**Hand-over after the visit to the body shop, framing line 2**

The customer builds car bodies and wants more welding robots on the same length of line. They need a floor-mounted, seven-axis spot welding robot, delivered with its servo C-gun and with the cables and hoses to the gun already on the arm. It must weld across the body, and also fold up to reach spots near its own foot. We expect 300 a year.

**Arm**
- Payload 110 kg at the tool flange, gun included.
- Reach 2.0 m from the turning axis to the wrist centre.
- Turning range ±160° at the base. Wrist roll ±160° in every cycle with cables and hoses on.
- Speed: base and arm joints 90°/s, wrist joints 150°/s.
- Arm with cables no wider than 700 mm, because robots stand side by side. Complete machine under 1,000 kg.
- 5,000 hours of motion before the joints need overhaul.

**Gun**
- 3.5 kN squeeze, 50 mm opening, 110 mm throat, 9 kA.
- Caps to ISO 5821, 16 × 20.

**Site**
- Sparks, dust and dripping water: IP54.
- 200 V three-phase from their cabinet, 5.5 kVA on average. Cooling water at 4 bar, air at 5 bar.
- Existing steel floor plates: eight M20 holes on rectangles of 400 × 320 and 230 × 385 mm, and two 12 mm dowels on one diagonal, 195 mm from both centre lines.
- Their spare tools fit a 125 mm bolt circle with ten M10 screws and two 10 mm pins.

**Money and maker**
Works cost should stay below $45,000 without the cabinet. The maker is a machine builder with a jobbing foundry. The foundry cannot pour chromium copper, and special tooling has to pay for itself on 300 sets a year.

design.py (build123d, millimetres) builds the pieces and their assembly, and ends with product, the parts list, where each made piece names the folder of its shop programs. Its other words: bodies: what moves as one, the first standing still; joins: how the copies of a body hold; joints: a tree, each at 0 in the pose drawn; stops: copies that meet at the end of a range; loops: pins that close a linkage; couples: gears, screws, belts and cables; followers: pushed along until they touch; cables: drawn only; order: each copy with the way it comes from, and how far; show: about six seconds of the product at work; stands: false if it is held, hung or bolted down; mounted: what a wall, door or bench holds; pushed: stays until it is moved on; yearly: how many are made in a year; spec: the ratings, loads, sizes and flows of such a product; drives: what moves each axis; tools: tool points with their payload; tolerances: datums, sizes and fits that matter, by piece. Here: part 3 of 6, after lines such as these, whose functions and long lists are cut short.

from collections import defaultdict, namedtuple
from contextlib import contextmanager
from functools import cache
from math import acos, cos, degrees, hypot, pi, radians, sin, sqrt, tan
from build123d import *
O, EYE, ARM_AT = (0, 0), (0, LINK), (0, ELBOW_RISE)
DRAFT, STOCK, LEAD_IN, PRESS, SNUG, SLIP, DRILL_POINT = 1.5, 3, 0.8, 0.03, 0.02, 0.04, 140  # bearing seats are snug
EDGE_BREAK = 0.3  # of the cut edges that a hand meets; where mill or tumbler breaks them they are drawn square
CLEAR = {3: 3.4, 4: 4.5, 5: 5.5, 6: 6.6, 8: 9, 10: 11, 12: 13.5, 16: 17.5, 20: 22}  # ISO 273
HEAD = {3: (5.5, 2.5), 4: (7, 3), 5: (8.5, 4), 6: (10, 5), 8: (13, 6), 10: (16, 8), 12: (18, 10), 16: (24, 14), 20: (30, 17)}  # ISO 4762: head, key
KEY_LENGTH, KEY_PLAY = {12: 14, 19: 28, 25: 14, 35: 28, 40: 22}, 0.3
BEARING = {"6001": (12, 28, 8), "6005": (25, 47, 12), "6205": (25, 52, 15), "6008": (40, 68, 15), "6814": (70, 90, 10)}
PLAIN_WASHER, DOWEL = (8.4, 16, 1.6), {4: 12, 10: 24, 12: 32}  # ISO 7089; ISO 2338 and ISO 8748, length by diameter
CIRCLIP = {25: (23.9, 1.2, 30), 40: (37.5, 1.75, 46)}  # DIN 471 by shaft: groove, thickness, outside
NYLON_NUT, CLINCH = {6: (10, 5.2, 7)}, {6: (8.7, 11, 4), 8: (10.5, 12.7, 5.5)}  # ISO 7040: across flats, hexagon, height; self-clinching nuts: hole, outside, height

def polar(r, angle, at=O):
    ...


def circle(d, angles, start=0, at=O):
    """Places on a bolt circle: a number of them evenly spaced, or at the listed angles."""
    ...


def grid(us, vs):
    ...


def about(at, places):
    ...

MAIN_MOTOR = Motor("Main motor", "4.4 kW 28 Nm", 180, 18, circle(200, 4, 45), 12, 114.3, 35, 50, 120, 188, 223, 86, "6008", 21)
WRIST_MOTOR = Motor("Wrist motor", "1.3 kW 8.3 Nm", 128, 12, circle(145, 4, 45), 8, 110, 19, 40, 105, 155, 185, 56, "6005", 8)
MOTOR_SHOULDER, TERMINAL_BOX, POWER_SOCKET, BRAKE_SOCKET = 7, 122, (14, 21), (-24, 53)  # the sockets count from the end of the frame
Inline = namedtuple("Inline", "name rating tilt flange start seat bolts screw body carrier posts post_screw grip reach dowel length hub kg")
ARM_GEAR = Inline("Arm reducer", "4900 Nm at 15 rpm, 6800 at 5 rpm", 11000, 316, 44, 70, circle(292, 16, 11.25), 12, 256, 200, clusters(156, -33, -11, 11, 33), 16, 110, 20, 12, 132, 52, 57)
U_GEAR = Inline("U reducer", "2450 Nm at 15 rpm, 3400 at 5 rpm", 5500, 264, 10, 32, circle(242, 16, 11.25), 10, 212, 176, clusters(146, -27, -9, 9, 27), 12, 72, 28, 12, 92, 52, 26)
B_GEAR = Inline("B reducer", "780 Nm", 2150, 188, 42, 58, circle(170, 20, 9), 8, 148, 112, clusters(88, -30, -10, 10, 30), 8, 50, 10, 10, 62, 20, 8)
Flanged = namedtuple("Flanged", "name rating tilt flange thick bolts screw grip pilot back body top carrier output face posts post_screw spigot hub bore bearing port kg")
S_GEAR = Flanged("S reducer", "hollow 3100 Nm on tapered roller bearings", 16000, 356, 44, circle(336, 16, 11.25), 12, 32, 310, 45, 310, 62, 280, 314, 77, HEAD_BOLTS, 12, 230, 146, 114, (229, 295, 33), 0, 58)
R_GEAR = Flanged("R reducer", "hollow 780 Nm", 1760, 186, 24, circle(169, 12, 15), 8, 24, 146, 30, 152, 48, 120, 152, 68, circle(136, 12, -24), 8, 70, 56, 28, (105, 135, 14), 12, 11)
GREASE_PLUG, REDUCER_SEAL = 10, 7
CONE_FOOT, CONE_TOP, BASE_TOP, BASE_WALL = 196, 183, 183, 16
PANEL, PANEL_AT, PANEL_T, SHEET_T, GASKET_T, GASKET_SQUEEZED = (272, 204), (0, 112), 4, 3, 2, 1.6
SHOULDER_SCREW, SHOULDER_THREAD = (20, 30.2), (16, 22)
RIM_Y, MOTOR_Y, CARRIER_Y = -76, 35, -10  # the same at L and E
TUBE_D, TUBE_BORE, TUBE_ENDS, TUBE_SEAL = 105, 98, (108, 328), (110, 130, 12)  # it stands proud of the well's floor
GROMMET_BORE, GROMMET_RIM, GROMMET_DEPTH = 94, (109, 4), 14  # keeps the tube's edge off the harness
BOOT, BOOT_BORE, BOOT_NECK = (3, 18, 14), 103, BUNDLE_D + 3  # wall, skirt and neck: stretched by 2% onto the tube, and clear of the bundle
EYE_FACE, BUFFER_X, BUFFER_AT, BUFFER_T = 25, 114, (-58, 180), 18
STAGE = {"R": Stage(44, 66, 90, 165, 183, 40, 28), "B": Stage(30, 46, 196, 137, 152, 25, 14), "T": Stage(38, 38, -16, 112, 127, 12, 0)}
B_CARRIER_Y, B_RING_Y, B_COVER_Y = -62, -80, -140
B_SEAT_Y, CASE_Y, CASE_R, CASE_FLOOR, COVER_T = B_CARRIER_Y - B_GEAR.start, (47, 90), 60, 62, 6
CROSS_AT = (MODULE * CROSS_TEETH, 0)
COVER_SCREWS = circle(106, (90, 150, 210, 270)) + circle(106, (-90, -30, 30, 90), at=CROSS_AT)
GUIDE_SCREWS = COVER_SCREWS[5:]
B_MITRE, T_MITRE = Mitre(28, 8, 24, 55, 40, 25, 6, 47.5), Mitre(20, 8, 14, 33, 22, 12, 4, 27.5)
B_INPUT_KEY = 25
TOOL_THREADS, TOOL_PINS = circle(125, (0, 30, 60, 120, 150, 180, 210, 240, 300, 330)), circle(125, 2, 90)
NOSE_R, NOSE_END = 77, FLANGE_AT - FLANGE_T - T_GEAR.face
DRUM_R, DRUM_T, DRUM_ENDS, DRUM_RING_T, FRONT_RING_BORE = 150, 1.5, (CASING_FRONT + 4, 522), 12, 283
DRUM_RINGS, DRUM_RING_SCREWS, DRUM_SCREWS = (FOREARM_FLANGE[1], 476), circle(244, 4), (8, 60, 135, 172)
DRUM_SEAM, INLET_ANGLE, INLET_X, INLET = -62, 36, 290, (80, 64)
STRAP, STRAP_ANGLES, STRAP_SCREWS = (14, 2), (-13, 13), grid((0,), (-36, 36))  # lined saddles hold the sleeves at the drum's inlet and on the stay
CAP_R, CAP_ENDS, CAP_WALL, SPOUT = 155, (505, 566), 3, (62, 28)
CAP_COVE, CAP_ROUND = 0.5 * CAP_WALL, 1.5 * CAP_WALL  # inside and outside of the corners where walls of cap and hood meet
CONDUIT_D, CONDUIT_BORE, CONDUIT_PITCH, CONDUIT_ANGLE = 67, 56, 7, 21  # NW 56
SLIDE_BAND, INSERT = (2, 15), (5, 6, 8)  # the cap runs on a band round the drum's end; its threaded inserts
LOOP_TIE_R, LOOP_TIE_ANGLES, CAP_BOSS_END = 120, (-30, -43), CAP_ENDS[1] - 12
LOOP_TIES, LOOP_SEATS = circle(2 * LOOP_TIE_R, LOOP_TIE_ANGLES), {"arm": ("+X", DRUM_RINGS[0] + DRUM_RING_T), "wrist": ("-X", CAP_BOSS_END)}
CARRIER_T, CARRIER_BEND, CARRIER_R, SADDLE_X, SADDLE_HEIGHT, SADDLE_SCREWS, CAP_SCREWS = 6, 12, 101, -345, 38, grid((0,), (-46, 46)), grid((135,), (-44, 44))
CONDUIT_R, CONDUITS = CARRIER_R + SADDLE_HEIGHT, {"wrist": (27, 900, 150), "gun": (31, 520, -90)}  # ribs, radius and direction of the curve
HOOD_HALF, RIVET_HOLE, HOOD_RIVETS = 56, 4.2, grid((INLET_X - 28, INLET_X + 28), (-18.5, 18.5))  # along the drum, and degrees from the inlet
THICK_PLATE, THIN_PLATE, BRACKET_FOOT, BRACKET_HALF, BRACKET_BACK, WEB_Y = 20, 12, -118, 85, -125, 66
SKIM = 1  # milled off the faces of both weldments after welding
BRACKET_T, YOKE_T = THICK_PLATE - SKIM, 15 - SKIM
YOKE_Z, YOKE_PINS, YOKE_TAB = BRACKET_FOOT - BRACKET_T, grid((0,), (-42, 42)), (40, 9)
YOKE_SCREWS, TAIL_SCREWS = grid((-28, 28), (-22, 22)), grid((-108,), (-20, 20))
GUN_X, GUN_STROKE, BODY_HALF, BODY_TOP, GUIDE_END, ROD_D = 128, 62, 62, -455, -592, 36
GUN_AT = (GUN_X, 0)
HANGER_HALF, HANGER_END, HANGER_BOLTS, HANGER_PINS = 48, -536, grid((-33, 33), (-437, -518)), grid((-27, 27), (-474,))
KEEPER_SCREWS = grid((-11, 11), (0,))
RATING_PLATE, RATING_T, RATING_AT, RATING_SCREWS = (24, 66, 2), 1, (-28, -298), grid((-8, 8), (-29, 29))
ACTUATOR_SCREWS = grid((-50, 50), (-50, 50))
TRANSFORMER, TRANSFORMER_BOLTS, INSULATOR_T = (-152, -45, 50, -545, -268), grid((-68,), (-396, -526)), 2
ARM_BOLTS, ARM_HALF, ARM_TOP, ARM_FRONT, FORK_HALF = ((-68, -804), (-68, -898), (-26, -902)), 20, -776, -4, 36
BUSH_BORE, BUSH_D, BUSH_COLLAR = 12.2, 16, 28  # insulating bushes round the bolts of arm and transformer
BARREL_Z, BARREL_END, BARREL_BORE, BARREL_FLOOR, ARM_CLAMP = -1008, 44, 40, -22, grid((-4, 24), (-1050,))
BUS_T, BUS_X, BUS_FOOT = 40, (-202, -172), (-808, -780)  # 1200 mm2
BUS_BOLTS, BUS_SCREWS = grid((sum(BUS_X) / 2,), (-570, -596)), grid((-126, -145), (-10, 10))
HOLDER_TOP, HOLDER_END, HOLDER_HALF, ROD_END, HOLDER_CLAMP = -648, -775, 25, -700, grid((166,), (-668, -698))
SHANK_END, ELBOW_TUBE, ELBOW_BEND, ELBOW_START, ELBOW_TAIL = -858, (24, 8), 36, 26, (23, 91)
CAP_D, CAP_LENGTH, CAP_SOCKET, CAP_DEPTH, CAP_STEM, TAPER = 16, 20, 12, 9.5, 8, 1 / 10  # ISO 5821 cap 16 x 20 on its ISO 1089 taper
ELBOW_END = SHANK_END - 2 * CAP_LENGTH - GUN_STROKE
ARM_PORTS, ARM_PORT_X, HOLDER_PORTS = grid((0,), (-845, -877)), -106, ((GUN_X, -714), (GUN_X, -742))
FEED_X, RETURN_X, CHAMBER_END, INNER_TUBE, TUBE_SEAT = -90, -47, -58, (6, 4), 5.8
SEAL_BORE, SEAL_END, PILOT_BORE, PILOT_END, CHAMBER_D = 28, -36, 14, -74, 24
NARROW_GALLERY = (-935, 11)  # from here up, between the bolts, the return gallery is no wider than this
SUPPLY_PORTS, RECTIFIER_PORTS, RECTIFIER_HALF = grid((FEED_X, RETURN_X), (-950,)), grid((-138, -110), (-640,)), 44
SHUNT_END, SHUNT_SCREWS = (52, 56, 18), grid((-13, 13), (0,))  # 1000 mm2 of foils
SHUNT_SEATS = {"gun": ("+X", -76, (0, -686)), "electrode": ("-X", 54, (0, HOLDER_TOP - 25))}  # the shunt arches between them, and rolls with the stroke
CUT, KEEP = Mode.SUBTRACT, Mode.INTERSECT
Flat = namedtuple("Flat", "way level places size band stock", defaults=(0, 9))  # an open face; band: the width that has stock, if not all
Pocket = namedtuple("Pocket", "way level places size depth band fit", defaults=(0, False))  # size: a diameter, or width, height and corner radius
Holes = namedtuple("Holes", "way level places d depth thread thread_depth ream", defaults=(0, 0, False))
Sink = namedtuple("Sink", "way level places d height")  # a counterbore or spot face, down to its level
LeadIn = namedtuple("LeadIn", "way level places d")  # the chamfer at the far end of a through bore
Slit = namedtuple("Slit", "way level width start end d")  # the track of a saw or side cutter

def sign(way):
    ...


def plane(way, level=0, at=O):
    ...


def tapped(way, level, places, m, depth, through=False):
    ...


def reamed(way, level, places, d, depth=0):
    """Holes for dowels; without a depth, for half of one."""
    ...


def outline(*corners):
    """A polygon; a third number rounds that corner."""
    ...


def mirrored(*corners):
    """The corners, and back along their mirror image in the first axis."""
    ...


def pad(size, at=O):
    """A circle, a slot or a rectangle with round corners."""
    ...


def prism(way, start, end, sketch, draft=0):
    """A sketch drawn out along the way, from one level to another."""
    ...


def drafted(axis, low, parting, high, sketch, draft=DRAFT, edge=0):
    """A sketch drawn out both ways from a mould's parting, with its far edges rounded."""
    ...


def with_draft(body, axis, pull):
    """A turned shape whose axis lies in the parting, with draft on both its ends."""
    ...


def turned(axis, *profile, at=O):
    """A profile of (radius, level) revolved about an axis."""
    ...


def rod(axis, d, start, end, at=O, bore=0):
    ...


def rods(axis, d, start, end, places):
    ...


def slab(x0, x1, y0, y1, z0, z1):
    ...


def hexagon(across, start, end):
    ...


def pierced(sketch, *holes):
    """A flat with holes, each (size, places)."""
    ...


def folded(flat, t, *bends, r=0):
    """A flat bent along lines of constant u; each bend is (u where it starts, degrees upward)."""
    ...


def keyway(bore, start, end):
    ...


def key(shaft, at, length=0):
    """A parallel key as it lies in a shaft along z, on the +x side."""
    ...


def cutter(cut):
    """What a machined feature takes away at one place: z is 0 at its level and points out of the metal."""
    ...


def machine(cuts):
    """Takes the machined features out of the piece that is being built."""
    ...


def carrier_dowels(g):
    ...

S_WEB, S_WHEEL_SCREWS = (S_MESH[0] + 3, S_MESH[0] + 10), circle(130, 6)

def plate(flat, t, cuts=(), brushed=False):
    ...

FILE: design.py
DRUM_GAP, DRUM_INLET = 0.5, INLET_ANGLE - DRUM_SEAM  # degrees from the seam
STRAP_X = DRUM_RINGS[0] + DRUM_RING_T / 2


def drum_holes(inlet):
    return grid([x + DRUM_RING_T / 2 for x in DRUM_RINGS], DRUM_SCREWS) + grid((STRAP_X,), [DRUM_INLET + a for a in STRAP_ANGLES]) * inlet


def on_drum(x, angle, r=DRUM_R):
    return Rot(angle, 0, 0) * Location(plane("+Y", r, (x, 0)))


def drum_flat(inlet):
    (back, front), around = DRUM_ENDS, lambda angle: radians(angle - DRUM_GAP) * (DRUM_R - DRUM_T / 2)
    opening = [(INLET, [(INLET_X, around(DRUM_INLET))]), (RIVET_HOLE, [(x, around(DRUM_INLET + a)) for x, a in HOOD_RIVETS])]
    width = around(180 - DRUM_GAP)
    return pierced(pad((front - back, width), ((back + front) / 2, width / 2)), (CLEAR[5], [(x, around(a)) for x, a in drum_holes(inlet)]), *opening * inlet)


def make_drum_half(inlet):
    sector = lambda x0, x1, a0, a1, t: Solid.revolve(Rot(a0, 0, 0) * pad((x1 - x0, t), ((x0 + x1) / 2, DRUM_R - DRUM_T / 2)), a1 - a0, Axis.X)
    with BuildPart() as part:
        add(sector(*DRUM_ENDS, DRUM_GAP, 180 - DRUM_GAP, DRUM_T))
        chamfer(part.faces().filter_by(GeomType.CYLINDER).edges(), EDGE_BREAK)
        with Locations(*(on_drum(*at) for at in drum_holes(inlet))):
            Cylinder(CLEAR[5] / 2, 8, mode=CUT)
        if inlet:
            half = degrees(INLET[1] / 2 / (DRUM_R - DRUM_T / 2))
            add(sector(INLET_X - INLET[0] / 2, INLET_X + INLET[0] / 2, DRUM_INLET - half, DRUM_INLET + half, 8), mode=CUT)
            with Locations(*(on_drum(x, DRUM_INLET + a) for x, a in HOOD_RIVETS)):
                Cylinder(RIVET_HOLE / 2, 8, mode=CUT)
    return part.part


DRUM_RING_ANGLES = [DRUM_SEAM + half + a for half in (0, 180) for a in DRUM_SCREWS]
DRUM_RING_THREAD = tapped("+X", DRUM_R - DRUM_T, [(0, DRUM_RING_T / 2)], 5, 13)


def drum_ring_angles(rear):
    return DRUM_RING_ANGLES + [INLET_ANGLE + a for a in STRAP_ANGLES] * rear


def drum_ring_flat(rear):
    return pierced(pad(2 * (DRUM_R - DRUM_T) - 0.1), (226 if rear else FRONT_RING_BORE, [O]))


def drum_ring_cuts(rear):
    return [Holes("+Z", DRUM_RING_T, DRUM_RING_SCREWS, CLEAR[6], DRUM_RING_T + 1), tapped("+Z", DRUM_RING_T, LOOP_TIES, 5, DRUM_RING_T, True)] if rear else []


def make_drum_ring(rear):
    hole = plane("+X", DRUM_RING_THREAD.level, *DRUM_RING_THREAD.places) * cutter(DRUM_RING_THREAD)
    with BuildPart() as part:
        add(plate(drum_ring_flat(rear), DRUM_RING_T, drum_ring_cuts(rear)))
        add([Rot(0, 0, a) * hole for a in drum_ring_angles(rear)], mode=CUT)
    return part.part


def hood_body(t):
    """The hood's outside as it stands on the drum, or its room so far within."""
    back, front, top = INLET_X - 42, INLET_X + 64, DRUM_R + 52 - t
    with BuildPart() as part:
        add(prism("+X", back - 10 * t, front, outline(*mirrored((130, 41 - t), (top, 38 - t, 8 - t)))))
        add(prism("+Z", -50, 50, outline((200, 130), (front - 1.2 * t, 130), (front - 56 - 1.2 * t, 210), (200, 210))), mode=KEEP)
        fillet(part.faces().sort_by(Axis.X)[-1].edges().sort_by(Axis.Y)[1:], CAP_ROUND - t)
        add(Rot(180, 0, 0) * rod("X", 2 * (DRUM_R + CAP_WALL - t), back - 10 * t, front + 50))
        fillet([e for e in part.edges(Select.NEW) if e.center().X > back], CAP_COVE + t)
    return part.solid()


def make_inlet_hood():
    with BuildPart() as part:
        add(hood_body(0) & slab(0, INLET_X + 60, 100, 210, -HOOD_HALF, HOOD_HALF))
        add(hood_body(CAP_WALL), mode=CUT)
        add(prism("+Z", -60, 60, outline((INLET_X - 42, 130), (INLET_X - 38, 210), (200, 210), (200, 130))), mode=CUT)  # draft of the mouth
        add(hood_holes(), mode=CUT)
    return part.part


def hood_holes():
    return rods("Y", 5.5, 130, 150, [(x, polar(DRUM_R + CAP_WALL / 2, a)[1]) for x, a in HOOD_RIVETS])


def cap_body(t):
    """The cap's outside, or its room so far within; +y points at the conduit."""
    (back, front), (d, length) = CAP_ENDS, SPOUT
    plan = outline((60, t - 56), (176 - t, t - 56, 34 - t), (176 - t, 44, 40), (128 - 0.3 * t, 118 - 1.4 * t, 8 - t), (60, 60 - 1.2 * t))
    dish = Rot(180, 0, 0) * turned("X", (0, back), (CAP_R + 1 - t, back), (CAP_R - 1 - t, front - t, 16 - t), (0, front - t))
    with BuildPart() as lobe:
        add(prism("+X", back, front - t, plan, DRAFT))
        fillet(lobe.faces().sort_by(Axis.X)[-1].edges().sort_by(Axis.Y)[1:], CAP_ROUND - t)
    with BuildPart() as part:
        add(dish)
        add(prism("+X", back, front + 9, plan, DRAFT))
        fillet([e for e in part.edges(Select.NEW) if e.center().X > back + 1], CAP_COVE + t)
        split(bisect_by=Plane.YZ.offset(front - CAP_ROUND - t), keep=Keep.BOTTOM)  # the coves beside the lobe end under its round
        add([dish, lobe.part])
        add(turned("X", (0, front - 6), (d / 2 + 0.3 - t, front - 6), (d / 2 - 0.3 - t, front + length), (0, front + length), at=(CONDUIT_R, 0)))
        fillet(part.edges(Select.NEW), CAP_COVE + t)
    return part.solid()


def cap_holes():
    front = CAP_ENDS[1]
    return [rod("X", R_GEAR.flange + 4, front - 9, front), *rods("X", INSERT[1], front - 15, front, CAP_SCREWS),
            *rods("X", INSERT[1], front - 15, CAP_BOSS_END + INSERT[2] + 2, LOOP_TIES)]


def make_drum_cap():
    """Turns with the wrist and leads the conduit out."""
    with BuildPart() as part:
        add(cap_body(0))
        add(cap_body(CAP_WALL), mode=CUT)
        root, tip = CAP_ENDS[1] - CAP_WALL, CAP_BOSS_END
        add([turned("X", (0, tip), (5.8, tip), (6, root, CAP_COVE), (7.8, root), (7.8, root + 1), (0, root + 1), at=at) for at in CAP_SCREWS + LOOP_TIES])
        add(cap_holes(), mode=CUT)
    return part.part


GUIDE_Y, GUIDE_T, GUIDE_WALL, GUIDE_FRONT = CASE_Y[1] + COVER_T, 6, 7, 158
GUIDE_HOOD = [(170, 21, 7, 109), (178, 27, 13, 101), (194, 38, 22, 92), (216, 56, 37, 82), (228, 66, 44, 84)]  # y, centre along x and z, radius
GUIDE_ARCH = GUIDE_Y + GUIDE_T + CONDUIT_D + 11  # the conduit slides in under this
GUIDE_SEAT = GUIDE_Y + GUIDE_T - 1.5  # spot faces under the screws
GUIDE_CUTS = [Sink("+Y", GUIDE_SEAT, GUIDE_SCREWS, 11, STOCK), Holes("+Y", GUIDE_SEAT, GUIDE_SCREWS, CLEAR[5], GUIDE_T)]


@cache
def wrist_guide_skin():
    with BuildPart() as hood:
        for wall, mode in ((0, Mode.ADD), (GUIDE_WALL, CUT)):
            for y, x, z, r in GUIDE_HOOD:
                with BuildSketch(plane("+Y", y, (x, z))):
                    Circle(r - wall)
            loft(mode=mode)
        y, x, z, r = GUIDE_HOOD[0]
        legs = turned("Y", (r - 16, GUIDE_Y + 1), (r - 8, GUIDE_Y + 1), (r + 1, y), (r - 8, y), at=(x, z))
        add(legs)
        add([prism("+Z", -200, 200, outline((-200, 0), (40, 0), (40, GUIDE_ARCH, 12), (-200, GUIDE_ARCH))), slab(80, 200, 0, GUIDE_ARCH, z - 56, z + 56)], mode=CUT)
        _, x, z, r = GUIDE_HOOD[1]
        add(plane("+Y", GUIDE_ARCH + 2, (x + 1, z + 1)) * Solid.make_torus(r - 5, 5))  # a bead on the rim
        add(prism("+Z", -150, 150, outline((20, 240), (78, 205, 60), (108, 128), (108, 90), (200, 90), (200, 240))), mode=CUT)
    with BuildPart() as part:
        add(prism("+Y", GUIDE_Y, GUIDE_Y + GUIDE_T, outline((-68, 102, 24), (-68, -62, 60), (20, -62, 10), (30, -106, 10), (GUIDE_FRONT, -102, 62), (GUIDE_FRONT, 108, 66))))
        add(hood.part)
        cheek = turned("X", (0, -58), (17, -58, 16), (25, 10, 150), (18, 60, 17), (0, 60))
        add([Pos(88, GUIDE_Y + 12, side * 74) * Rot(0, side * 20, 0) * cheek for side in (-1, 1)])
        split(bisect_by=plane("+Y", GUIDE_Y))
        add(rods("Y", 12, GUIDE_Y + GUIDE_T, 150, GUIDE_SCREWS) + rods("Y", 12, GUIDE_Y, GUIDE_Y + GUIDE_T, COVER_SCREWS[:5]), mode=CUT)
    return part.solid()


def make_wrist_guide():
    """A shield on the gear cover, and a horn over it that the conduit slides through."""
    with BuildPart() as part:
        add(wrist_guide_skin())
        machine(GUIDE_CUTS)
    return part.part


# ---------------------------------------------------------------- gun
BRACKET_TOP_CUTS = [Holes("+Z", BRACKET_T, TOOL_THREADS, CLEAR[10], BRACKET_T + 1), reamed("+Z", BRACKET_T, TOOL_PINS, 10),
                    Holes("+Z", BRACKET_T, TAIL_SCREWS, 18, BRACKET_T + 1)]  # a driver reaches the tail's screws through these
BRACKET_FOOT_CUTS = [tapped("+Z", BRACKET_T, YOKE_SCREWS, 12, BRACKET_T, True), tapped("+Z", BRACKET_T, TAIL_SCREWS, 8, BRACKET_T, True), reamed("+Z", BRACKET_T, YOKE_PINS, 10),
                     Holes("+Z", BRACKET_T, [at for at in TOOL_THREADS if at[0] < 40], 18, BRACKET_T + 1)]  # the flange screws go in through these


def bracket_top_flat():
    return outline(*mirrored((78, BRACKET_HALF, 60), (BRACKET_BACK, BRACKET_HALF, 12)))


def bracket_foot_flat():
    return outline(*mirrored((45, BRACKET_HALF, 8), (BRACKET_BACK, BRACKET_HALF, 12)))


def bracket_web_flat():
    return outline((-118, BRACKET_FOOT), (38, BRACKET_FOOT), (38, BRACKET_FOOT + 8), (-48, BRACKET_FOOT + 12, 44), (-48, -40, 20), (-36, -BRACKET_T), (-118, -BRACKET_T))


def make_bracket_top():
    return plate(bracket_top_flat(), BRACKET_T, BRACKET_TOP_CUTS)


def make_bracket_foot():
    return plate(bracket_foot_flat(), BRACKET_T, BRACKET_FOOT_CUTS)


def make_bracket_web():
    return plate(bracket_web_flat(), THIN_PLATE)


TAIL_BEND, TAIL_REACH = (128, -12), 66
TAIL_SEAT = Pos(TAIL_BEND[0], 0, -CARRIER_BEND) * Rot(0, -TAIL_BEND[1], 0) * Pos(TAIL_REACH, 0, CARRIER_BEND + CARRIER_T)
TAIL_HOLES = Holes("+Z", 0, SADDLE_SCREWS, CLINCH[6][0], CARRIER_T + 1)


def tail_flat():
    return pierced(outline(*mirrored((94, 34, 6), (150, 34, 10), (175, 58, 8), (218, 58, 8))), (CLEAR[8], [(-x, y) for x, y in TAIL_SCREWS]))


def make_conduit_tail():
    with BuildPart() as part:
        add(folded(tail_flat(), CARRIER_T, TAIL_BEND, r=CARRIER_BEND))
        add([TAIL_SEAT * Pos(*at) * cutter(TAIL_HOLES) for at in SADDLE_SCREWS], mode=CUT)
    return part.part


HANGER_TOP, HANGER_Y, FORK_PLAY = YOKE_Z - YOKE_T, BODY_HALF - SKIM, 0.1
RIB_Y = HANGER_Y + THIN_PLATE
YOKE_CUTS = [Holes("+Z", YOKE_T, YOKE_SCREWS, CLEAR[12], YOKE_T + 1), reamed("+Z", YOKE_T, YOKE_PINS, 10, YOKE_T + 2)]
HANGER_CUTS = [*(Pocket(way, sign(way) * HANGER_HALF, [(HANGER_END + 65, SKIM + FORK_PLAY / 2 - 11)], (170, 22, 10), HANGER_HALF + 1, 7) for way in ("+X", "-X")),  # the gun body's seat
               reamed("+Z", THIN_PLATE, HANGER_PINS, 10, THIN_PLATE + 2),
               tapped("+Z", THIN_PLATE, [p for at in HANGER_PINS for p in about(at, KEEPER_SCREWS)], 5, THIN_PLATE, True),
               tapped("+Z", THIN_PLATE, [(-x, z) for x, z in about(RATING_AT, RATING_SCREWS)], 3, 6.5)]


def yoke_flat():
    return pierced(pad((2 * HANGER_HALF, 2 * RIB_Y + 50, 4)), ((YOKE_TAB[0] + 0.4, THIN_PLATE + 0.4), grid((0,), [side * (RIB_Y - THIN_PLATE / 2) for side in (-1, 1)])))


def hanger_flat():
    half = [(HANGER_HALF, HANGER_END, 10), (HANGER_HALF, HANGER_TOP), (YOKE_TAB[0] / 2, HANGER_TOP), (YOKE_TAB[0] / 2, HANGER_TOP + YOKE_TAB[1])]
    return pierced(outline(*half, *((-c[0], *c[1:]) for c in reversed(half))), (CLEAR[12], HANGER_BOLTS))


def hanger_rib_flat():
    return outline((RIB_Y, HANGER_TOP), (RIB_Y, -428), (RIB_Y + 8, -428), (RIB_Y + 20, HANGER_TOP))


def keeper_flat():
    return pierced(pad((36, 20, 4)), (CLEAR[5], KEEPER_SCREWS))


def make_yoke_plate():
    return plate(yoke_flat(), YOKE_T, YOKE_CUTS)


def make_hanger():
    return plate(hanger_flat(), THIN_PLATE, HANGER_CUTS, brushed=True)


def make_hanger_rib():
    return plate(hanger_rib_flat(), THIN_PLATE)


def rating_plate_flat():
    return pierced(pad(RATING_PLATE), (CLEAR[3], RATING_SCREWS))


def make_rating_plate():
    return plate(rating_plate_flat(), RATING_T)


def make_dowel_keeper():
    return plate(keeper_flat(), SHEET_T)


GUN_EAR, GUN_TOE = -378, -926


@cache
def gun_body_skin():
    side = outline((100, -590), (22, -655, 70), (4, -715, 60), (2, -778), (-4, -790), (-5, GUN_TOE, 20), (-94, GUN_TOE + 4, 20), (-94, -770, 30), (-86, -690, 60),
                   (-86, GUN_EAR + 5), (-52, GUN_EAR + 5), (-46, -418, 10), (52, -418, 10), (58, BODY_TOP + 5), (100, BODY_TOP + 5))
    half = [(BODY_HALF + STOCK, -360), (BODY_HALF + STOCK, -545), (BODY_HALF - 3, -552), (BODY_HALF - 4, -690, 200), (48, -775, 8), (FORK_HALF + 2, -788, 6), (FORK_HALF + 2, -940)]
    with BuildPart() as part:
        add(drafted("Y", -70, 0, 70, side))
        add(prism("+X", -120, 120, outline(*half, *((-c[0], *c[1:]) for c in reversed(half)))), mode=KEEP)
        add([prism("+Z", -700, -400, outline((54, k * 70), (104, k * 30), (104, k * 70))) for k in (-1, 1)], mode=CUT)
        add([prism("+X", -50, 60, outline((k * 56, -416), (k * 68, -416), (k * 68, -430))) for k in (-1, 1)], mode=CUT)  # leads in between the hangers
        add(drafted("Y", -BODY_HALF, 0, BODY_HALF, outline((64, BODY_TOP + 5), (194, BODY_TOP + 5), (194, -480, 6), (160, -506, 6), (64, -506))))  # seat of the actuator
        add([prism("+Z", -520, -440, outline((200, k * 46), (176, k * 70), (200, k * 70))) for k in (-1, 1)], mode=CUT)
        add(drafted("Y", -36, 0, 36, outline((88, -470), (164, -470), (164, GUIDE_END, 10), (88, GUIDE_END, 10)), edge=8))  # guard of the rod
    return part.solid()


@cache
def gun_body_room():
    """Cored: the transformer's bay, the shunt's tunnel and the slot for the arm"""
    with BuildPart() as part:
        add(prism("+Y", -34, 34, outline((-130, -340), (60, -340), (60, BODY_TOP - 1), (54, BODY_TOP - 3), (54, -590, 20), (100, -612), (100, -735), (-130, -735))))
        add(slab(-130, -46, -49, 49, -565, -340))
        add(slab(-130, 40, -19, 19, -960, ARM_TOP + 2))
        add(slab(-130, -105, -19, 19, ARM_TOP, -730))
    return part.solid()


GUN_BODY_CUTS = [
    *(cut for way in ("+Y", "-Y") for cut in (
        Flat(way, sign(way) * BODY_HALF, [(-12, -462)], (156, 190)),
        reamed(way, sign(way) * BODY_HALF, HANGER_PINS, 10, 14),
        tapped(way, sign(way) * BODY_HALF, HANGER_BOLTS, 12, 28, True),
        Holes(way, sign(way) * BODY_HALF, TRANSFORMER_BOLTS, BUSH_D, 15),
        Sink(way, sign(way) * FORK_HALF, ARM_BOLTS, 26, 4),
        Holes(way, sign(way) * FORK_HALF, ARM_BOLTS, CLEAR[12], 18))),
    Pocket("-X", -87, [(0, -460)], (2 * (TRANSFORMER[2] + INSULATOR_T), 206, 10), 43, 7),
    Pocket("-X", -95, [(0, -860)], (2 * (ARM_HALF + INSULATOR_T), 180, 10), 98, 7),
    Pocket("+Z", BODY_TOP + 6, [GUN_AT], (140, 140, 10), 6),
    Pocket("+Z", BODY_TOP + 6, [(GUN_X + 76, 0)], (22, 100, 10), 36),
    Pocket("+Z", BODY_TOP, [GUN_AT], 56, 8, 0, True),
    Sink("+Z", GUIDE_END - 12, [GUN_AT], ROD_D + 4, BODY_TOP - GUIDE_END + 4),
    tapped("+Z", BODY_TOP, about(GUN_AT, ACTUATOR_SCREWS), 8, 17),
    Flat("+Z", GUN_EAR, [(-70, 0)], (44, 140)),
]


def make_gun_body():
    with BuildPart() as part:
        add(gun_body_skin())
        add(gun_body_room(), mode=CUT)
        machine(GUN_BODY_CUTS)
    return part.part


GALLERIES = {(RETURN_X, 0): BARREL_Z - 30, (FEED_X, 0): BARREL_Z - 20}  # the levels of their plugs' seats
ADAPTER_PIN = (0, 24.5)  # lines the lower electrode up


@cache
def fixed_arm_skin():
    side = outline((-46, ARM_TOP + STOCK), (ARM_FRONT, -882, 40), (ARM_FRONT, -957, 30), (30, -975), (30, -1030), (-108, -1046, 30), (-108, -831, 3), (-162, -831, 8),
                   (-162, BUS_FOOT[0] + STOCK), (-111, BUS_FOOT[0] + STOCK, 8), (-111, ARM_TOP + STOCK))
    with BuildPart() as part:
        add(drafted("Y", -ARM_HALF - 2, 0, ARM_HALF + 2, side, 2))
        add(with_draft(turned("X", (0, -96), (41, -96, 38), (40, 10, 40), (33, BARREL_END + STOCK), (0, BARREL_END + STOCK), at=(0, BARREL_Z)), "X", "Y"))
        add(drafted("Y", -24, 0, 24, pad((58, 44, 14), (10, -1042)), 2, 4))  # clamp lug
        add(drafted("Y", -14, 0, 14, pad((24, 34, 6), (22, -976)), 2, 4))  # pad on the barrel
    return part.solid()


@cache
def fixed_arm_room():
    """The cored water chamber round the adapter's neck, with its print"""
    r = BARREL_BORE / 2 - STOCK
    return turned("X", (0, CHAMBER_END + STOCK), (9, CHAMBER_END + STOCK, 4), (10, BARREL_FLOOR), (r, BARREL_FLOOR + STOCK), (r, BARREL_END + 110), (0, BARREL_END + 110), at=(0, BARREL_Z))


FIXED_ARM_CUTS = [
    *(Pocket(way, sign(way) * (ARM_HALF + 2), [(-80, -848)], (190, 170, 10), 2) for way in ("+Y", "-Y")),
    Pocket("+Y", ARM_HALF, [(-80, ARM_TOP + 11)], (190, 22, 10), 2 * ARM_HALF + 1, 7),
    Pocket("+Y", ARM_HALF, [(-143, BUS_FOOT[0] + 25)], (70, 50, 10), 2 * ARM_HALF + 1, 7),
    tapped("+Z", BUS_FOOT[0], BUS_SCREWS, 8, 18),
    Holes("+Y", ARM_HALF, ARM_BOLTS, BUSH_D, 2 * ARM_HALF + 1),
    Sink("+Y", 20, ARM_CLAMP, 16, 8), Holes("+Y", 20, ARM_CLAMP, CLEAR[8], 19), tapped("+Y", 0, ARM_CLAMP, 8, 24, True),
    Slit("+Y", -1, 2, (15, -1135), (15, -1080), 125),
    Flat("+X", BARREL_END, [(0, BARREL_Z)], 72),
    Pocket("+X", BARREL_END, [(0, BARREL_Z)], BARREL_BORE, BARREL_END - BARREL_FLOOR, 5, True),
    reamed("+X", BARREL_END, about((0, BARREL_Z), [ADAPTER_PIN]), 4),
    *(Sink("-Z", level, [at], 26, level - BARREL_Z + 42) for at, level in GALLERIES.items()),  # waterways
    *(Holes("-Z", level, [at], 17.5, top - level, 20, 12) for (at, level), top in zip(GALLERIES.items(), (NARROW_GALLERY[0], ARM_PORTS[1][1] + 5))),
    Holes("-Z", NARROW_GALLERY[0], [(RETURN_X, 0)], NARROW_GALLERY[1], ARM_PORTS[0][1] + 5 - NARROW_GALLERY[0]),
    Pocket("+X", BARREL_FLOOR, [(0, BARREL_Z)], SEAL_BORE, BARREL_FLOOR - SEAL_END + 1, 5, True),
    Sink("+X", CHAMBER_END, [(0, BARREL_Z)], CHAMBER_D, SEAL_END - CHAMBER_END),
    reamed("+X", CHAMBER_END, [(0, BARREL_Z)], PILOT_BORE, CHAMBER_END - FEED_X - 2),
    LeadIn("+X", CHAMBER_END, [(0, BARREL_Z)], PILOT_BORE),
    Sink("-X", ARM_PORT_X, ARM_PORTS, 20, 3),
    *(Holes("-X", ARM_PORT_X, [at], 8.5, x - ARM_PORT_X, 10, 12) for (x, _), at in zip(GALLERIES, ARM_PORTS)),
    Sink("-Y", -ARM_HALF, SUPPLY_PORTS, 20, 3),
    tapped("-Y", -ARM_HALF, SUPPLY_PORTS, 10, 13, True),
]


def make_fixed_arm():
    with BuildPart() as part:
        add(fixed_arm_skin())
        add(fixed_arm_room(), mode=CUT)
        machine(FIXED_ARM_CUTS)
    return part.part


@cache
def holder_skin():
    side = outline((51, HOLDER_TOP + STOCK), (182, HOLDER_TOP + STOCK), (182, -718, 14), (140, -754, 10), (104, -754, 10), (92, -712, 12), (51, -702, 6))
    with BuildPart() as part:
        add(drafted("Y", 4 - HOLDER_HALF, 0, HOLDER_HALF - 4, side, 2, 4))
        add(with_draft(turned("Z", (0, HOLDER_END - STOCK), (16, HOLDER_END - STOCK), (17, -758, 3), (HOLDER_HALF + 2, -752, 4), (HOLDER_HALF + 5, -700, 30),
                              (HOLDER_HALF + 5, HOLDER_TOP + 4), (0, HOLDER_TOP + 4), at=GUN_AT), "Z", "Y"))
    return part.solid()


def taper(d, level, length):
    """The ends of a taper that is d across at its level, as (radius, level)."""
    return [(d / 2, level), ((d - TAPER * abs(length)) / 2, level + length)]


def shunt_threads(body):
    return about(SHUNT_SEATS[body][2], [at[::-1] for at in SHUNT_SCREWS])


SHANK_D, SHANK_SEAT, WATER_BORE = 16, 20, 8
SHANK_SOCKET = taper(SHANK_D, HOLDER_END, SHANK_SEAT + 3)

HOLDER_CUTS = [
    Flat("+Z", HOLDER_TOP, [(117, 0)], (140, 66)),
    Pocket("+Z", HOLDER_TOP, [GUN_AT], ROD_D, HOLDER_TOP - ROD_END, 0, True),
    Flat("-Z", HOLDER_END, [GUN_AT], 40),
    Holes("-Z", HOLDER_END, [GUN_AT], WATER_BORE, HOLDER_PORTS[1][1] + 5 - HOLDER_END),
    Holes("-Z", HOLDER_END, [GUN_AT], TUBE_SEAT, HOLDER_PORTS[0][1] + 3 - HOLDER_END),
    Flat(*SHUNT_SEATS["electrode"][:2], [SHUNT_SEATS["electrode"][2]], (44, 64)),
    tapped(*SHUNT_SEATS["electrode"][:2], shunt_threads("electrode"), 10, 21),
    Sink("+Y", HOLDER_HALF - 2, HOLDER_PORTS, 20, 8), tapped("+Y", HOLDER_HALF - 2, HOLDER_PORTS, 10, 19),
    Sink("+Y", 18, HOLDER_CLAMP, 16, 4), Holes("+Y", 18, HOLDER_CLAMP, CLEAR[8], 17), tapped("+Y", 0, HOLDER_CLAMP, 8, 21, True),
    Slit("+Y", -1, 2, (252, -672), (198, -672), 125),
]


def make_moving_holder():
    with BuildPart() as part:
        add(holder_skin())
        machine(HOLDER_CUTS)
        add(turned("Z", (0, HOLDER_END), *SHANK_SOCKET, (0, SHANK_SOCKET[1][1]), at=GUN_AT), mode=CUT)
    return part.part


# Shank and caps bear on their tapers alone; these are drawn as tight as the weld force drives them.
SHANK = [(WATER_BORE / 2, SHANK_END - CAP_STEM), *taper(CAP_SOCKET + PRESS, SHANK_END, -CAP_STEM)[::-1], (6.1, SHANK_END + 2), (7, SHANK_END + 3), (7, HOLDER_END - 16), (11, HOLDER_END - 12),
         (11, HOLDER_END - 2), (8.1, HOLDER_END - 2), *taper(SHANK_D + PRESS, HOLDER_END, SHANK_SEAT), (WATER_BORE / 2, HOLDER_END + SHANK_SEAT)]
ELBOW_NOSE = [*taper(CAP_SOCKET + PRESS, ELBOW_END, CAP_STEM)[::-1], (6.1, ELBOW_END - 2), (CAP_D / 2, ELBOW_END - 2), (ELBOW_TUBE[0] / 2 + 0.5, ELBOW_END - 10)]
ELBOW_SEAT = [(ELBOW_TAIL[0] / 2 - LEAD_IN, ELBOW_START), *(((ELBOW_TAIL[0] + 1.5 * PRESS) / 2, x) for x in (ELBOW_START + LEAD_IN, ELBOW_TAIL[1])), (ELBOW_TUBE[0] / 2 + 0.5, ELBOW_TAIL[1])]
ADAPTER_GROOVES = [(end + 4, end + 6.7, bore - 3.2) for bore, end in ((SEAL_BORE, SEAL_END), (PILOT_BORE, PILOT_END))]  # each squeezes a cord of 2 by 20%
ADAPTER = [(0, PILOT_END), (PILOT_BORE / 2 - 1, PILOT_END), (PILOT_BORE / 2 - SLIP, PILOT_END + 2), (PILOT_BORE / 2 - SLIP, CHAMBER_END + 2), (9, CHAMBER_END + 4), (9, SEAL_END),
           (SEAL_BORE / 2 - 1, SEAL_END), (SEAL_BORE / 2 - SLIP, SEAL_END + 2), (SEAL_BORE / 2 - SLIP, BARREL_FLOOR + 1),
           (BARREL_BORE / 2 - 1, BARREL_FLOOR + 1), ((BARREL_BORE - SLIP) / 2, BARREL_FLOOR + 2), ((BARREL_BORE - SLIP) / 2, BARREL_END),
           (28, BARREL_END), (28, BARREL_END + 12), (17, ELBOW_TAIL[1]), (ELBOW_TAIL[0] / 2, ELBOW_TAIL[1]), (ELBOW_TAIL[0] / 2, ELBOW_START - 1), (0, ELBOW_START - 1)]
# The inner tube is drawn into its seat in the pilot on the bench, and trimmed flush; the water comes back round it and out by the cross hole
RETURN_BORE = Holes("+Z", ELBOW_START - 1, [O], 10, ELBOW_START + 4 - RETURN_X)
ADAPTER_CUTS = [reamed("-Z", BARREL_END, [ADAPTER_PIN], 4), Holes("-Z", PILOT_END, [O], TUBE_SEAT, RETURN_X - PILOT_END - 4), Holes("+Y", 9, [(0, RETURN_X)], 6, 19)]


def make_electrode_shank():
    with BuildPart() as part:
        revolve(Plane.XZ * outline(*SHANK), Axis.Z)
    return part.part


def make_electrode_adapter():
    with BuildPart() as part:
        revolve(Plane.XZ * outline(*ADAPTER), Axis.Z)
        add([rod("Z", BARREL_BORE, start, end, bore=root) for start, end, root in ADAPTER_GROOVES], mode=CUT)
        machine([RETURN_BORE, *ADAPTER_CUTS])
        floor, r = RETURN_BORE.level - RETURN_BORE.depth, RETURN_BORE.d / 2
        add(turned("Z", (0, floor), (r, floor), (0, floor - r / tan(radians(59)))), mode=CUT)  # a 118 degree point leads the tube into its seat
    return part.part


def make_electrode_elbow():
    d, wall = ELBOW_TUBE
    with BuildPart() as part:
        with BuildLine(Plane.XZ):
            FilletPolyline((ELBOW_START, BARREL_Z), (GUN_X, BARREL_Z), (GUN_X, ELBOW_END + CAP_STEM), radius=ELBOW_BEND)
        with BuildSketch(plane("+X", ELBOW_START, (0, BARREL_Z))):
            Circle(d / 2)
            Circle(d / 2 - wall, mode=CUT)
        sweep()
        for axis, end, at in (("Z", ELBOW_NOSE, GUN_AT), ("X", ELBOW_SEAT, (0, BARREL_Z))):
            add(turned(axis, *end, (end[-1][0], end[0][1]), at=at), mode=CUT)
    return part.part


BUS_CUTS = [Flat("-Y", BUS_FOOT[0], [(-150, BUS_T / 2)], (90, BUS_T + 4)), Sink("+Y", BUS_FOOT[1], about((0, BUS_T / 2), BUS_SCREWS), 18, 3),
            Holes("-Y", BUS_FOOT[0], about((0, BUS_T / 2), BUS_SCREWS), CLEAR[8], BUS_FOOT[1] - BUS_FOOT[0] + 1), Holes("+Z", BUS_T, BUS_BOLTS, CLEAR[10], BUS_T + 1)]


def bus_bar_flat():
    (back, front), sole, instep = BUS_X, BUS_FOOT[0] - 2, BUS_FOOT[1] + 1.5
    return outline((front, -556, 4), (front, -690, 30), (-161, -745, 30), (-158, instep, 4), (-114, instep, 4), (-114, sole, 10), (-184, sole, 22), (back, -715, 40), (back, -556, 4))


def arm_insulator_flat():
    return pierced(pad((90, 138, 10), (-49, -851)), (CLEAR[12], ARM_BOLTS))


def transformer_insulator_flat():
    return pierced(pad((46, 174, 3), (-70, -458)), (CLEAR[12], TRANSFORMER_BOLTS))


def make_bus_bar():
    return plate(bus_bar_flat(), BUS_T, BUS_CUTS)


def make_arm_insulator():
    return plate(arm_insulator_flat(), INSULATOR_T)


def make_transformer_insulator():
    return plate(transformer_insulator_flat(), INSULATOR_T)


# ---------------------------------------------------------------- bought: motors; z runs back from the flange, the plugs are on +x
def make_motor_frame(m):
    half, (_, seat, width), room = m.square / 2, BEARING[m.bearing], 0.43 * m.square
    with BuildSketch() as barrel:
        RectangleRounded(m.square - 4, m.square - 4, 0.26 * m.square)
        with Locations(*m.bolts):
            Circle(1.6 * m.screw, mode=CUT)
        with PolarLocations(half, 4):
            Rectangle(10, 0.3 * m.square, mode=CUT)
    with BuildPart() as part:
        extrude(pierced(pad((m.square, m.square, m.screw + 2)), (CLEAR[m.screw], m.bolts)), m.flange)
        extrude(barrel.sketch, m.frame)
        add(turned("Z", (0, -4), (m.pilot / 2 - LEAD_IN, -4), ((m.pilot - SLIP) / 2, -3), ((m.pilot - SLIP) / 2, 0), (0, 0)))
        add(turned("Z", (0, -4), (seat / 2 - 4, -4), (seat / 2 - 4, 2), (seat / 2, 2), (seat / 2, m.flange), (room, m.flange), (room, m.frame - width - 3),
                   (seat / 2, m.frame - width - 3), (seat / 2, m.frame - 3), (seat / 2 - 4, m.frame - 3), (seat / 2 - 4, m.frame), (0, m.frame)), mode=CUT)
    return part.part


def make_motor_stator(m):
    outer, bore, start, end = 0.43 * m.square, 0.26 * m.square, m.flange + 3, m.frame - BEARING[m.bearing][2] - 6
    with BuildPart() as part:
        add(rod("Z", 2 * outer, start + 10, end - 10, bore=2 * bore))
        add(turned("Z", (bore + 4, start, 5), (outer - 6, start, 5), (outer - 6, end, 5), (bore + 4, end, 5)))  # winding
    return part.part


def make_motor_rotor(m):
    journal, _, width = BEARING[m.bearing]
    with BuildPart() as part:
        add(turned("Z", (0, -m.nose), (m.shaft / 2 - 1, -m.nose), ((m.shaft - SLIP) / 2, 1 - m.nose), ((m.shaft - SLIP) / 2, 0), (0, 0)))
        add([rod("Z", journal, -MOTOR_SHOULDER, m.frame + 14), rod("Z", journal + 5, 2 + width, m.frame - width - 3), rod("Z", 10, m.frame, m.brake + 14)])
        add(rod("Z", 0.52 * m.square - 2, m.flange + 13, m.frame - width - 16))  # magnets
        add(rod("Z", 0.62 * m.square, m.frame + 1, m.frame + 7))  # brake disc
        add(rod("Z", m.cap - 20, m.brake + 12, m.brake + 14))  # code disc
        add(key(m.shaft, 3 - m.nose + KEY_LENGTH[m.shaft] / 2))
        add(rod("Z", 8, -m.nose, 24 - m.nose), mode=CUT)
    return part.part


def make_motor_brake(m):
    """Spring-applied brake: armature plate and coil body."""
    d, bore = 0.72 * m.square, BEARING[m.bearing][0] + 6
    with BuildPart() as part:
        add(rod("Z", d, m.frame + 7.3, m.brake - 8, bore=bore))
        add(rod("Z", d + 2, m.frame + 14, m.frame + 15, bore=d - 24), mode=CUT)
    return part.part


def make_motor_end_cover(m):
    r = 0.47 * m.square
    with BuildSketch() as fins:
        Circle(r)
        with Locations(*(Rot(0, 0, side + a) * Pos(r, 0) for side in (90, 180, 270) for a in range(-30, 31, 6))):
            Rectangle(0.11 * m.square, 0.025 * m.square, mode=CUT)
    with BuildPart() as part:
        extrude(Plane.XY.offset(m.frame) * fins.sketch, m.brake - m.frame)
        add(rod("Z", 2 * r, m.frame, m.frame + 22))
        add(turned("Z", (r - 7, m.brake), (r + 1, m.brake), (r + 1, m.brake - 8)), mode=CUT)
        add(rods("Z", 10, m.brake - 1, m.brake + 5, circle(2 * r - 26, (135, 225))))  # tie bolts
        if m is not WRIST_MOTOR:
            add(prism("+X", r - 14, TERMINAL_BOX, pad((78, 64, 6), (0, m.frame + 32))))
        add([rod("Z", 0.72 * m.square, m.frame, m.brake - 8), rod("Z", 14, m.frame, m.brake)], mode=CUT)
        add([place * rod("Z", size - 8, -8, 0) for size, place in motor_sockets(m)[:-1]], mode=CUT)
    return part.part


def make_motor_encoder(m):
    with BuildPart() as part:
        add(turned("Z", (0, m.brake), (m.cap / 2, m.brake), (m.cap / 2, m.length, 3), (0, m.length)))
        add(slab(0, m.cap / 2 + 8, -13, 13, m.brake + 2, m.length - 3))
        add(rod("Z", m.cap - 14, m.brake, m.brake + 16), mode=CUT)
        size, place = motor_sockets(m)[-1]
        add(place * rod("Z", size - 8, -8, 0), mode=CUT)
    return part.part


def make_motor_bearing(m):
    bore, d, width = BEARING[m.bearing]
    return make_sleeve(bore + SLIP, d, width)


POWER_PLUG, SMALL_PLUG = 40, 20


def motor_sockets(m):
    """Size and place of the plugs for power, brake and encoder."""
    encoder = (SMALL_PLUG, Location(plane("+X", m.cap / 2 + 8, (0, (m.brake + m.length) / 2))))
    if m is not WRIST_MOTOR:
        return [*((d, Location(plane("+X", TERMINAL_BOX, (y, m.frame + z)))) for d, (y, z) in ((POWER_PLUG, POWER_SOCKET), (SMALL_PLUG, BRAKE_SOCKET))), encoder]
    return [*((SMALL_PLUG, Location(plane("+Z", m.brake, polar(42, a)))) for a in (70, -70)), encoder]


def make_elbow_plug(d):
    """Keyed circular plug; its cable leaves along +x."""
    # Its coupling nut is drawn as a thread on the plug itself
    with BuildPart() as part:
        add([rod("Z", d - 8, -6, 0), rod("Z", d, 0, 0.45 * d), rod("Z", 0.84 * d, 0, 1.1 * d)])
        with Locations((0, 0, 1.1 * d)):
            Sphere(0.46 * d)
        add(turned("X", (0, 0), (0.4 * d, 0), (0.4 * d, 0.6 * d), (d / 2, 0.6 * d), (d / 2, 1.1 * d), (0.3 * d, 1.2 * d), (0.26 * d, 1.5 * d), (0, 1.5 * d), at=(0, 1.1 * d)))
    return part.part


# ---------------------------------------------------------------- bought: cycloidal reducers
def reducer_rings(g):
    """Outside diameter of main bearings and lip seal, where each starts, their width, and the O-ring's seat."""
    if isinstance(g, Inline):
        width = round(g.length / 8)
        return g.carrier + (g.body - g.carrier) // 2, (18, g.length - width - 5), width, 9, (g.body, g.start - 12 if g is B_GEAR else g.seat + 8)
    _, ring, width = g.bearing
    return ring, (2 - g.back, min(g.top - 10, g.face - post_depth(g) - 1) - width), width, g.top - 8, (g.pilot, -7)


def o_ring_groove(g):
    d, z = reducer_rings(g)[4]
    return rod("Z", d + 2, z - 2.2, z + 2.2, bore=d - 5)


def make_reducer_case(g):
    ring, bearings, width, seal, _ = reducer_rings(g)
    inner, outer = g.carrier / 2 + 0.5, g.flange / 2
    with BuildPart() as part:
        if isinstance(g, Inline):
            body = (g.body - SLIP) / 2
            add(turned("Z", (inner, 8), (body - 1, 8), (body, 9), (body, g.start), (outer, g.start), (outer, g.seat), (body, g.seat), (body, g.length - 1), (body - 1, g.length), (inner, g.length)))
            add(rods("Z", CLEAR[g.screw] if g is B_GEAR else g.screw, g.start, g.seat, g.bolts), mode=CUT)
            stem = min(g.hub, 28)
            add(rod("Z", stem + 12, g.length - 14, g.length, bore=stem + 0.2))  # the input's tail bearing, on three spokes
            with PolarLocations(0, 3, 60):
                add(slab(stem / 2 + 3, inner + 2, -4, 4, g.length - 3, g.length))
        else:
            pilot = (g.pilot - SLIP) / 2
            add(turned("Z", (inner, -g.back), (pilot - 1, -g.back), (pilot, 1 - g.back), (pilot, 0), (outer, 0), (outer, g.thick), (inner, g.thick)))
            add(rod("Z", g.body, 0, g.top, bore=2 * inner))
            add(rods("Z", CLEAR[g.screw], 0, g.thick, g.bolts) + rods("Z", HEAD[g.screw][0] + 1, g.grip, g.top + 1, g.bolts), mode=CUT)
            if g.thick > g.grip:
                with PolarLocations(hypot(*g.bolts[0]), len(g.bolts), 180 / len(g.bolts)):  # the screws' pockets are open to the rim
                    add(slab(0, 20, -(HEAD[g.screw][0] + 1) / 2, (HEAD[g.screw][0] + 1) / 2, g.grip, g.thick), mode=CUT)
            if g.port:
                add(rod("X", 6, 0, outer, (0, g.port)), mode=CUT)  # grease outlet
        add([*(rod("Z", ring, z, z + width, bore=g.carrier) for z in bearings), rod("Z", ring, seal, seal + REDUCER_SEAL), o_ring_groove(g)], mode=CUT)
    return part.part


def post_depth(g):
    return 18 if g is R_GEAR else 2 * g.post_screw


def make_reducer_carrier(g):
    r = (g.carrier - SLIP) / 2
    with BuildPart() as part:
        if isinstance(g, Inline):
            hub, stem = g.hub / 2 + 0.05, min(g.hub, 28) / 2 + 0.06
            add(turned("Z", (hub, 0), (r - 1, 0), (r, 1), (r, g.length - 3.5), (stem + 7, g.length - 3.5), (stem + 7, g.length - 15),
                       (stem, g.length - 15), (stem, 16), (hub, 15.5)))
            add(rods("Z", CLEAR[g.post_screw], 0, g.grip, g.posts) + rods("Z", HEAD[g.post_screw][0] + 2, g.grip, g.length, g.posts), mode=CUT)
            add(rods("Z", g.dowel + SNUG, 0, DOWEL[g.dowel] / 2 + 1, carrier_dowels(g)), mode=CUT)
            add([rod("Z", 0.3 * g.carrier, g.length - 8, g.length, at, 0.26 * g.carrier) for at in circle(0.48 * g.carrier, 3, 60)], mode=CUT)  # the cranks' spur gears
            if g is not B_GEAR:
                add(rods("Z", 14, 0, g.length, circle(0.48 * g.carrier, 3, 60)), mode=CUT)  # the grease's way along the cranks
        else:
            hub, spigot = g.hub / 2 + 0.05, (g.spigot - SLIP) / 2
            add(turned("Z", (hub, -g.back), (r, -g.back), (r, g.face), (spigot, g.face), (spigot, g.face + 3), (spigot - 1, g.face + 4), (hub, g.face + 4)))
            if g.output > g.carrier:
                add(rod("Z", g.output - SLIP, g.top + 2, g.face, bore=2 * hub))
            add(rods("Z", g.post_screw, g.face - post_depth(g), g.face, g.posts), mode=CUT)
        add(rod("Z", g.hub + 8.2, 19.9, 30.1), mode=CUT)  # the input's bearing
        _, (low, high), width, _, _ = reducer_rings(g)
        add(rod("Z", g.carrier + 0.8, low + width + 0.05, high - 0.05, bore=g.carrier - 2))  # shoulders of the main bearings
        if isinstance(g, Flanged):
            add([rod("Z", g.carrier + 1, z - 0.05, z + width + 0.05, bore=g.bearing[0] - SLIP) for z in (low, high)], mode=CUT)
    return part.part


def input_end(g):
    """Where the stub of a wrist reducer's input ends, and where its mitre gear bears."""
    apex, mitre = (B_CARRIER_Y, B_MITRE) if g is B_GEAR else (CROSS_AT[0] - NOSE_END, T_MITRE)
    return apex + mitre.front + 0.5, apex + mitre.back


def make_reducer_input(g):
    with BuildPart() as part:
        if g in (ARM_GEAR, U_GEAR):
            shaft_end = MAIN_MOTOR.nose - MOTOR_Y + CARRIER_Y
            add([rod("Z", g.hub, shaft_end - 40, 15), rod("Z", 28, 0, g.length - 10)])
            add([rod("Z", MAIN_MOTOR.shaft, -50, shaft_end), rod("Z", CLEAR[8], 0, g.length), keyway(MAIN_MOTOR.shaft, -50, shaft_end)], mode=CUT)
            return part.part
        add(rod("Z", g.hub + 8, 20, 30))
        if g is S_GEAR:
            top = S_WEB[0] - BASE_TOP
            add([rod("Z", g.hub - SLIP, 12 - g.back, top)])
            add([rod("Z", g.bore, -g.back, top), *rods("Z", 6, top - 12, top, S_WHEEL_SCREWS)], mode=CUT)
        elif g is R_GEAR:
            add(rod("Z", g.hub, -g.back, g.top))
            add([rod("Z", g.bore, -g.back, g.top), rod("Z", STAGE["R"].shaft, -g.back, -2), keyway(STAGE["R"].shaft, -g.back, -2)], mode=CUT)
        else:
            end, shoulder = input_end(g)
            add([rod("Z", g.hub, shoulder, g.length - 10 if g is B_GEAR else 30), rod("Z", 12, end, shoulder)])
            add([rod("Z", 5, end, end + 11), key(12, (end + shoulder) / 2, B_INPUT_KEY * (g is B_GEAR))], mode=CUT)
    return part.part


def make_main_bearing(g):
    ring, _, width, _, _ = reducer_rings(g)
    return make_sleeve((g.carrier if isinstance(g, Inline) else g.bearing[0]) + SLIP, ring, width)


def make_shaft_seal(bore, d, width):
    r = bore / 2
    with BuildPart() as part:
        revolve(Plane.XZ * outline((r, 2), (r + 1, 0), (d / 2, 0), (d / 2, width), (d / 2 - 1.2, width), (d / 2 - 1.2, 1.5), (r + 1.6, 1.5), (r + 1.4, 5), (r, 5)), Axis.Z)
    return part.part


def make_tube_grommet():
    bore, rim, seat = GROMMET_BORE / 2, GROMMET_RIM[0] / 2, TUBE_BORE / 2 + 0.15
    with BuildPart() as part:
        revolve(Plane.XZ * outline((bore, -GROMMET_DEPTH), (seat, -GROMMET_DEPTH), (seat, 0), (rim, 0), (rim, GROMMET_RIM[1], 1), (bore, GROMMET_RIM[1], 4)), Axis.Z)
    return part.part


def make_tube_boot():
    (wall, skirt, top), bore, neck, rim = BOOT, BOOT_BORE / 2, BOOT_NECK / 2, TUBE_D / 2 + BOOT[0]
    with BuildPart() as part:
        revolve(Plane.XZ * outline((bore, -skirt), (rim, -skirt), (rim, wall, 2), (neck + wall, wall, 2), (neck + wall, top), (neck, top, 2), (neck, 0, 3), (bore, 0)), Axis.Z)
    return part.part


def make_lip_seal(g):
    return make_shaft_seal(g.carrier, reducer_rings(g)[0], REDUCER_SEAL)


def make_cord_ring(bore, cord):
    with BuildPart() as part:
        Torus((bore + cord) / 2, cord / 2)
    return part.part


def make_o_ring(g):
    return make_cord_ring(reducer_rings(g)[4][0] - 5, 3)


# ---------------------------------------------------------------- bought: standard parts
def make_sleeve(bore, d, length):  # needle and thrust bearings and coiled pins are drawn as one sleeve each
    with BuildPart() as part:
        with BuildSketch():
            Circle(d / 2)
            if bore:
                Circle(bore / 2, mode=CUT)
        extrude(amount=length)
    return part.part


def make_collar_bush():
    with BuildPart() as part:
        add([rod("Z", BUSH_D, TRANSFORMER[2] + INSULATOR_T + 0.2 - BODY_HALF, 0), rod("Z", BUSH_COLLAR, 0, INSULATOR_T)])
        Hole(BUSH_BORE / 2)
    return part.part


def make_bearing_ring(size, outer):
    bore, d, width = BEARING[size]
    race = bore + 0.32 * (d - bore)
    return make_sleeve(race + 0.1, d, width) if outer else make_sleeve(bore - SNUG * (bore > 25), race, width)


def screw_shank(m, length):
    return turned("Z", (0, -length), (m / 2 - 0.6, -length), (m / 2, 0.6 - length), (m / 2, 0), (0, 0))


def make_screw(m, length):
    head, socket = HEAD[m]
    with BuildPart() as part:
        add([screw_shank(m, length), turned("Z", (0, 0), (head / 2, 0), (head / 2, 0.9 * m), (0.44 * head, m), (0, m))])
        add(hexagon(socket, 0.45 * m, m), mode=CUT)
    return part.part


def make_button_screw(m, length):
    r = {3: 2.85, 5: 4.75}.get(m, 0.875 * m)
    with BuildPart() as part:
        add([screw_shank(m, length), turned("Z", (0, 0), (r, 0), (r, 0.08 * m), (0.9 * r, 0.22 * m), (0.4 * r, 0.55 * m), (0, 0.55 * m))])
        add(hexagon(0.6 * m, 0.2 * m, m), mode=CUT)
    return part.part


def make_set_screw(m):
    with BuildPart() as part:
        add(screw_shank(m, m))
        add(hexagon(m / 2, -0.4 * m, 0), mode=CUT)
    return part.part


def make_rivet():
    grip = DRUM_T + CAP_WALL
    with BuildPart() as part:
        add(turned("Z", (0, 2.4), (2.6, 2.4, 2.5), (3.5, 0), (2, 0), (2, -grip), (3.5, -grip), (2.6, -grip - 2.4, 2.5), (0, -grip - 2.4)))
    return part.part


def make_clinch_nut(m):
    hole, d, height = CLINCH[m]
    with BuildPart() as part:
        add([rod("Z", hole, -0.9, 0), rod("Z", d, 0, height)])
        Hole(m / 2)
    return part.part


def make_hex_bolt(m, length):
    with BuildPart() as part:
        add([screw_shank(m, length), hexagon(1.5 * m, 0, 0.625 * m) & turned("Z", (0, 0), (0.75 * m, 0), (m, 0.2 * m), (m, 0.425 * m), (0.75 * m, 0.625 * m), (0, 0.625 * m))])
    return part.part


def make_shoulder_screw():
    d, length = SHOULDER_SCREW
    with BuildPart() as part:
        add([screw_shank(*SHOULDER_THREAD), rod("Z", d, 0, length), turned("Z", (0, length), (15, length), (15, length + 14, 1), (0, length + 14))])
        add(hexagon(10, length + 6, length + 14), mode=CUT)
    return part.part


def make_circlip(shaft):
    groove, t, d = CIRCLIP[shaft]
    with BuildPart() as part:
        add(rod("Z", d, 0, t, bore=groove))
        add(slab(0, d, -1.5, 1.5, 0, t), mode=CUT)
    return part.part


def make_pin(d, length):
    with BuildPart() as part:
        add(rod("Z", d, 0, length))
        chamfer(part.edges().filter_by(GeomType.CIRCLE), d / 10)
    return part.part


def make_electrode_cap():
    with BuildPart() as part:
        revolve(Plane.XZ * outline((0, CAP_LENGTH), (CAP_D / 2, CAP_LENGTH, 5), (CAP_D / 2, 0), *taper(CAP_SOCKET, 0, CAP_DEPTH), (0, CAP_DEPTH + 2)), Axis.Z)
    return part.part


def make_inner_tube(bent):
    """z is 0 at the cap's mouth. The tip is cut aslant, so that the cap's floor can stop the tube but not shut it."""
    (d, bore), tip, low = INNER_TUBE, CAP_DEPTH + 0.9, BARREL_Z - ELBOW_END
    with BuildPart() as part:
        with BuildLine(Plane.XZ) as path:
            if bent:
                FilletPolyline((0, tip), (0, low), (PILOT_END - GUN_X, low), radius=ELBOW_BEND)
            else:
                Line((0, tip), (0, SHANK_END - HOLDER_PORTS[0][1] + 6))
        with BuildSketch(Plane.XY.offset(tip)):
            Circle(d / 2)
            Circle(bore / 2, mode=CUT)
        sweep(path=path.wire())
        add(prism("+Y", -d, d, outline((-d, tip + 4), (d, tip + 4), (d, tip + 4 - 2 * d))), mode=CUT)
    return part.part


def make_nut(thread, across, height, collar=0):
    with BuildPart() as part:
        add(hexagon(across, 0, height))
        if collar:
            add(rod("Z", 0.9 * across, 0, collar))
        Hole(thread / 2)
    return part.part


def make_key(shaft, length=0):
    with BuildPart() as part:
        add(key(shaft, 0, length))
    return part.part


def make_screw_plug(m):
    with BuildPart() as part:
        add([rod("Z", m, -8, 0), rod("Z", m + 5, 0, 3)])
        add(hexagon(m / 2, -3, 3), mode=CUT)
    return part.part


def make_buffer():
    with BuildPart() as part:
        add([rod("Z", 8, -12, 0), turned("Z", (0, 0), (18, 0), (17, BUFFER_T, 4), (0, BUFFER_T))])
    return part.part
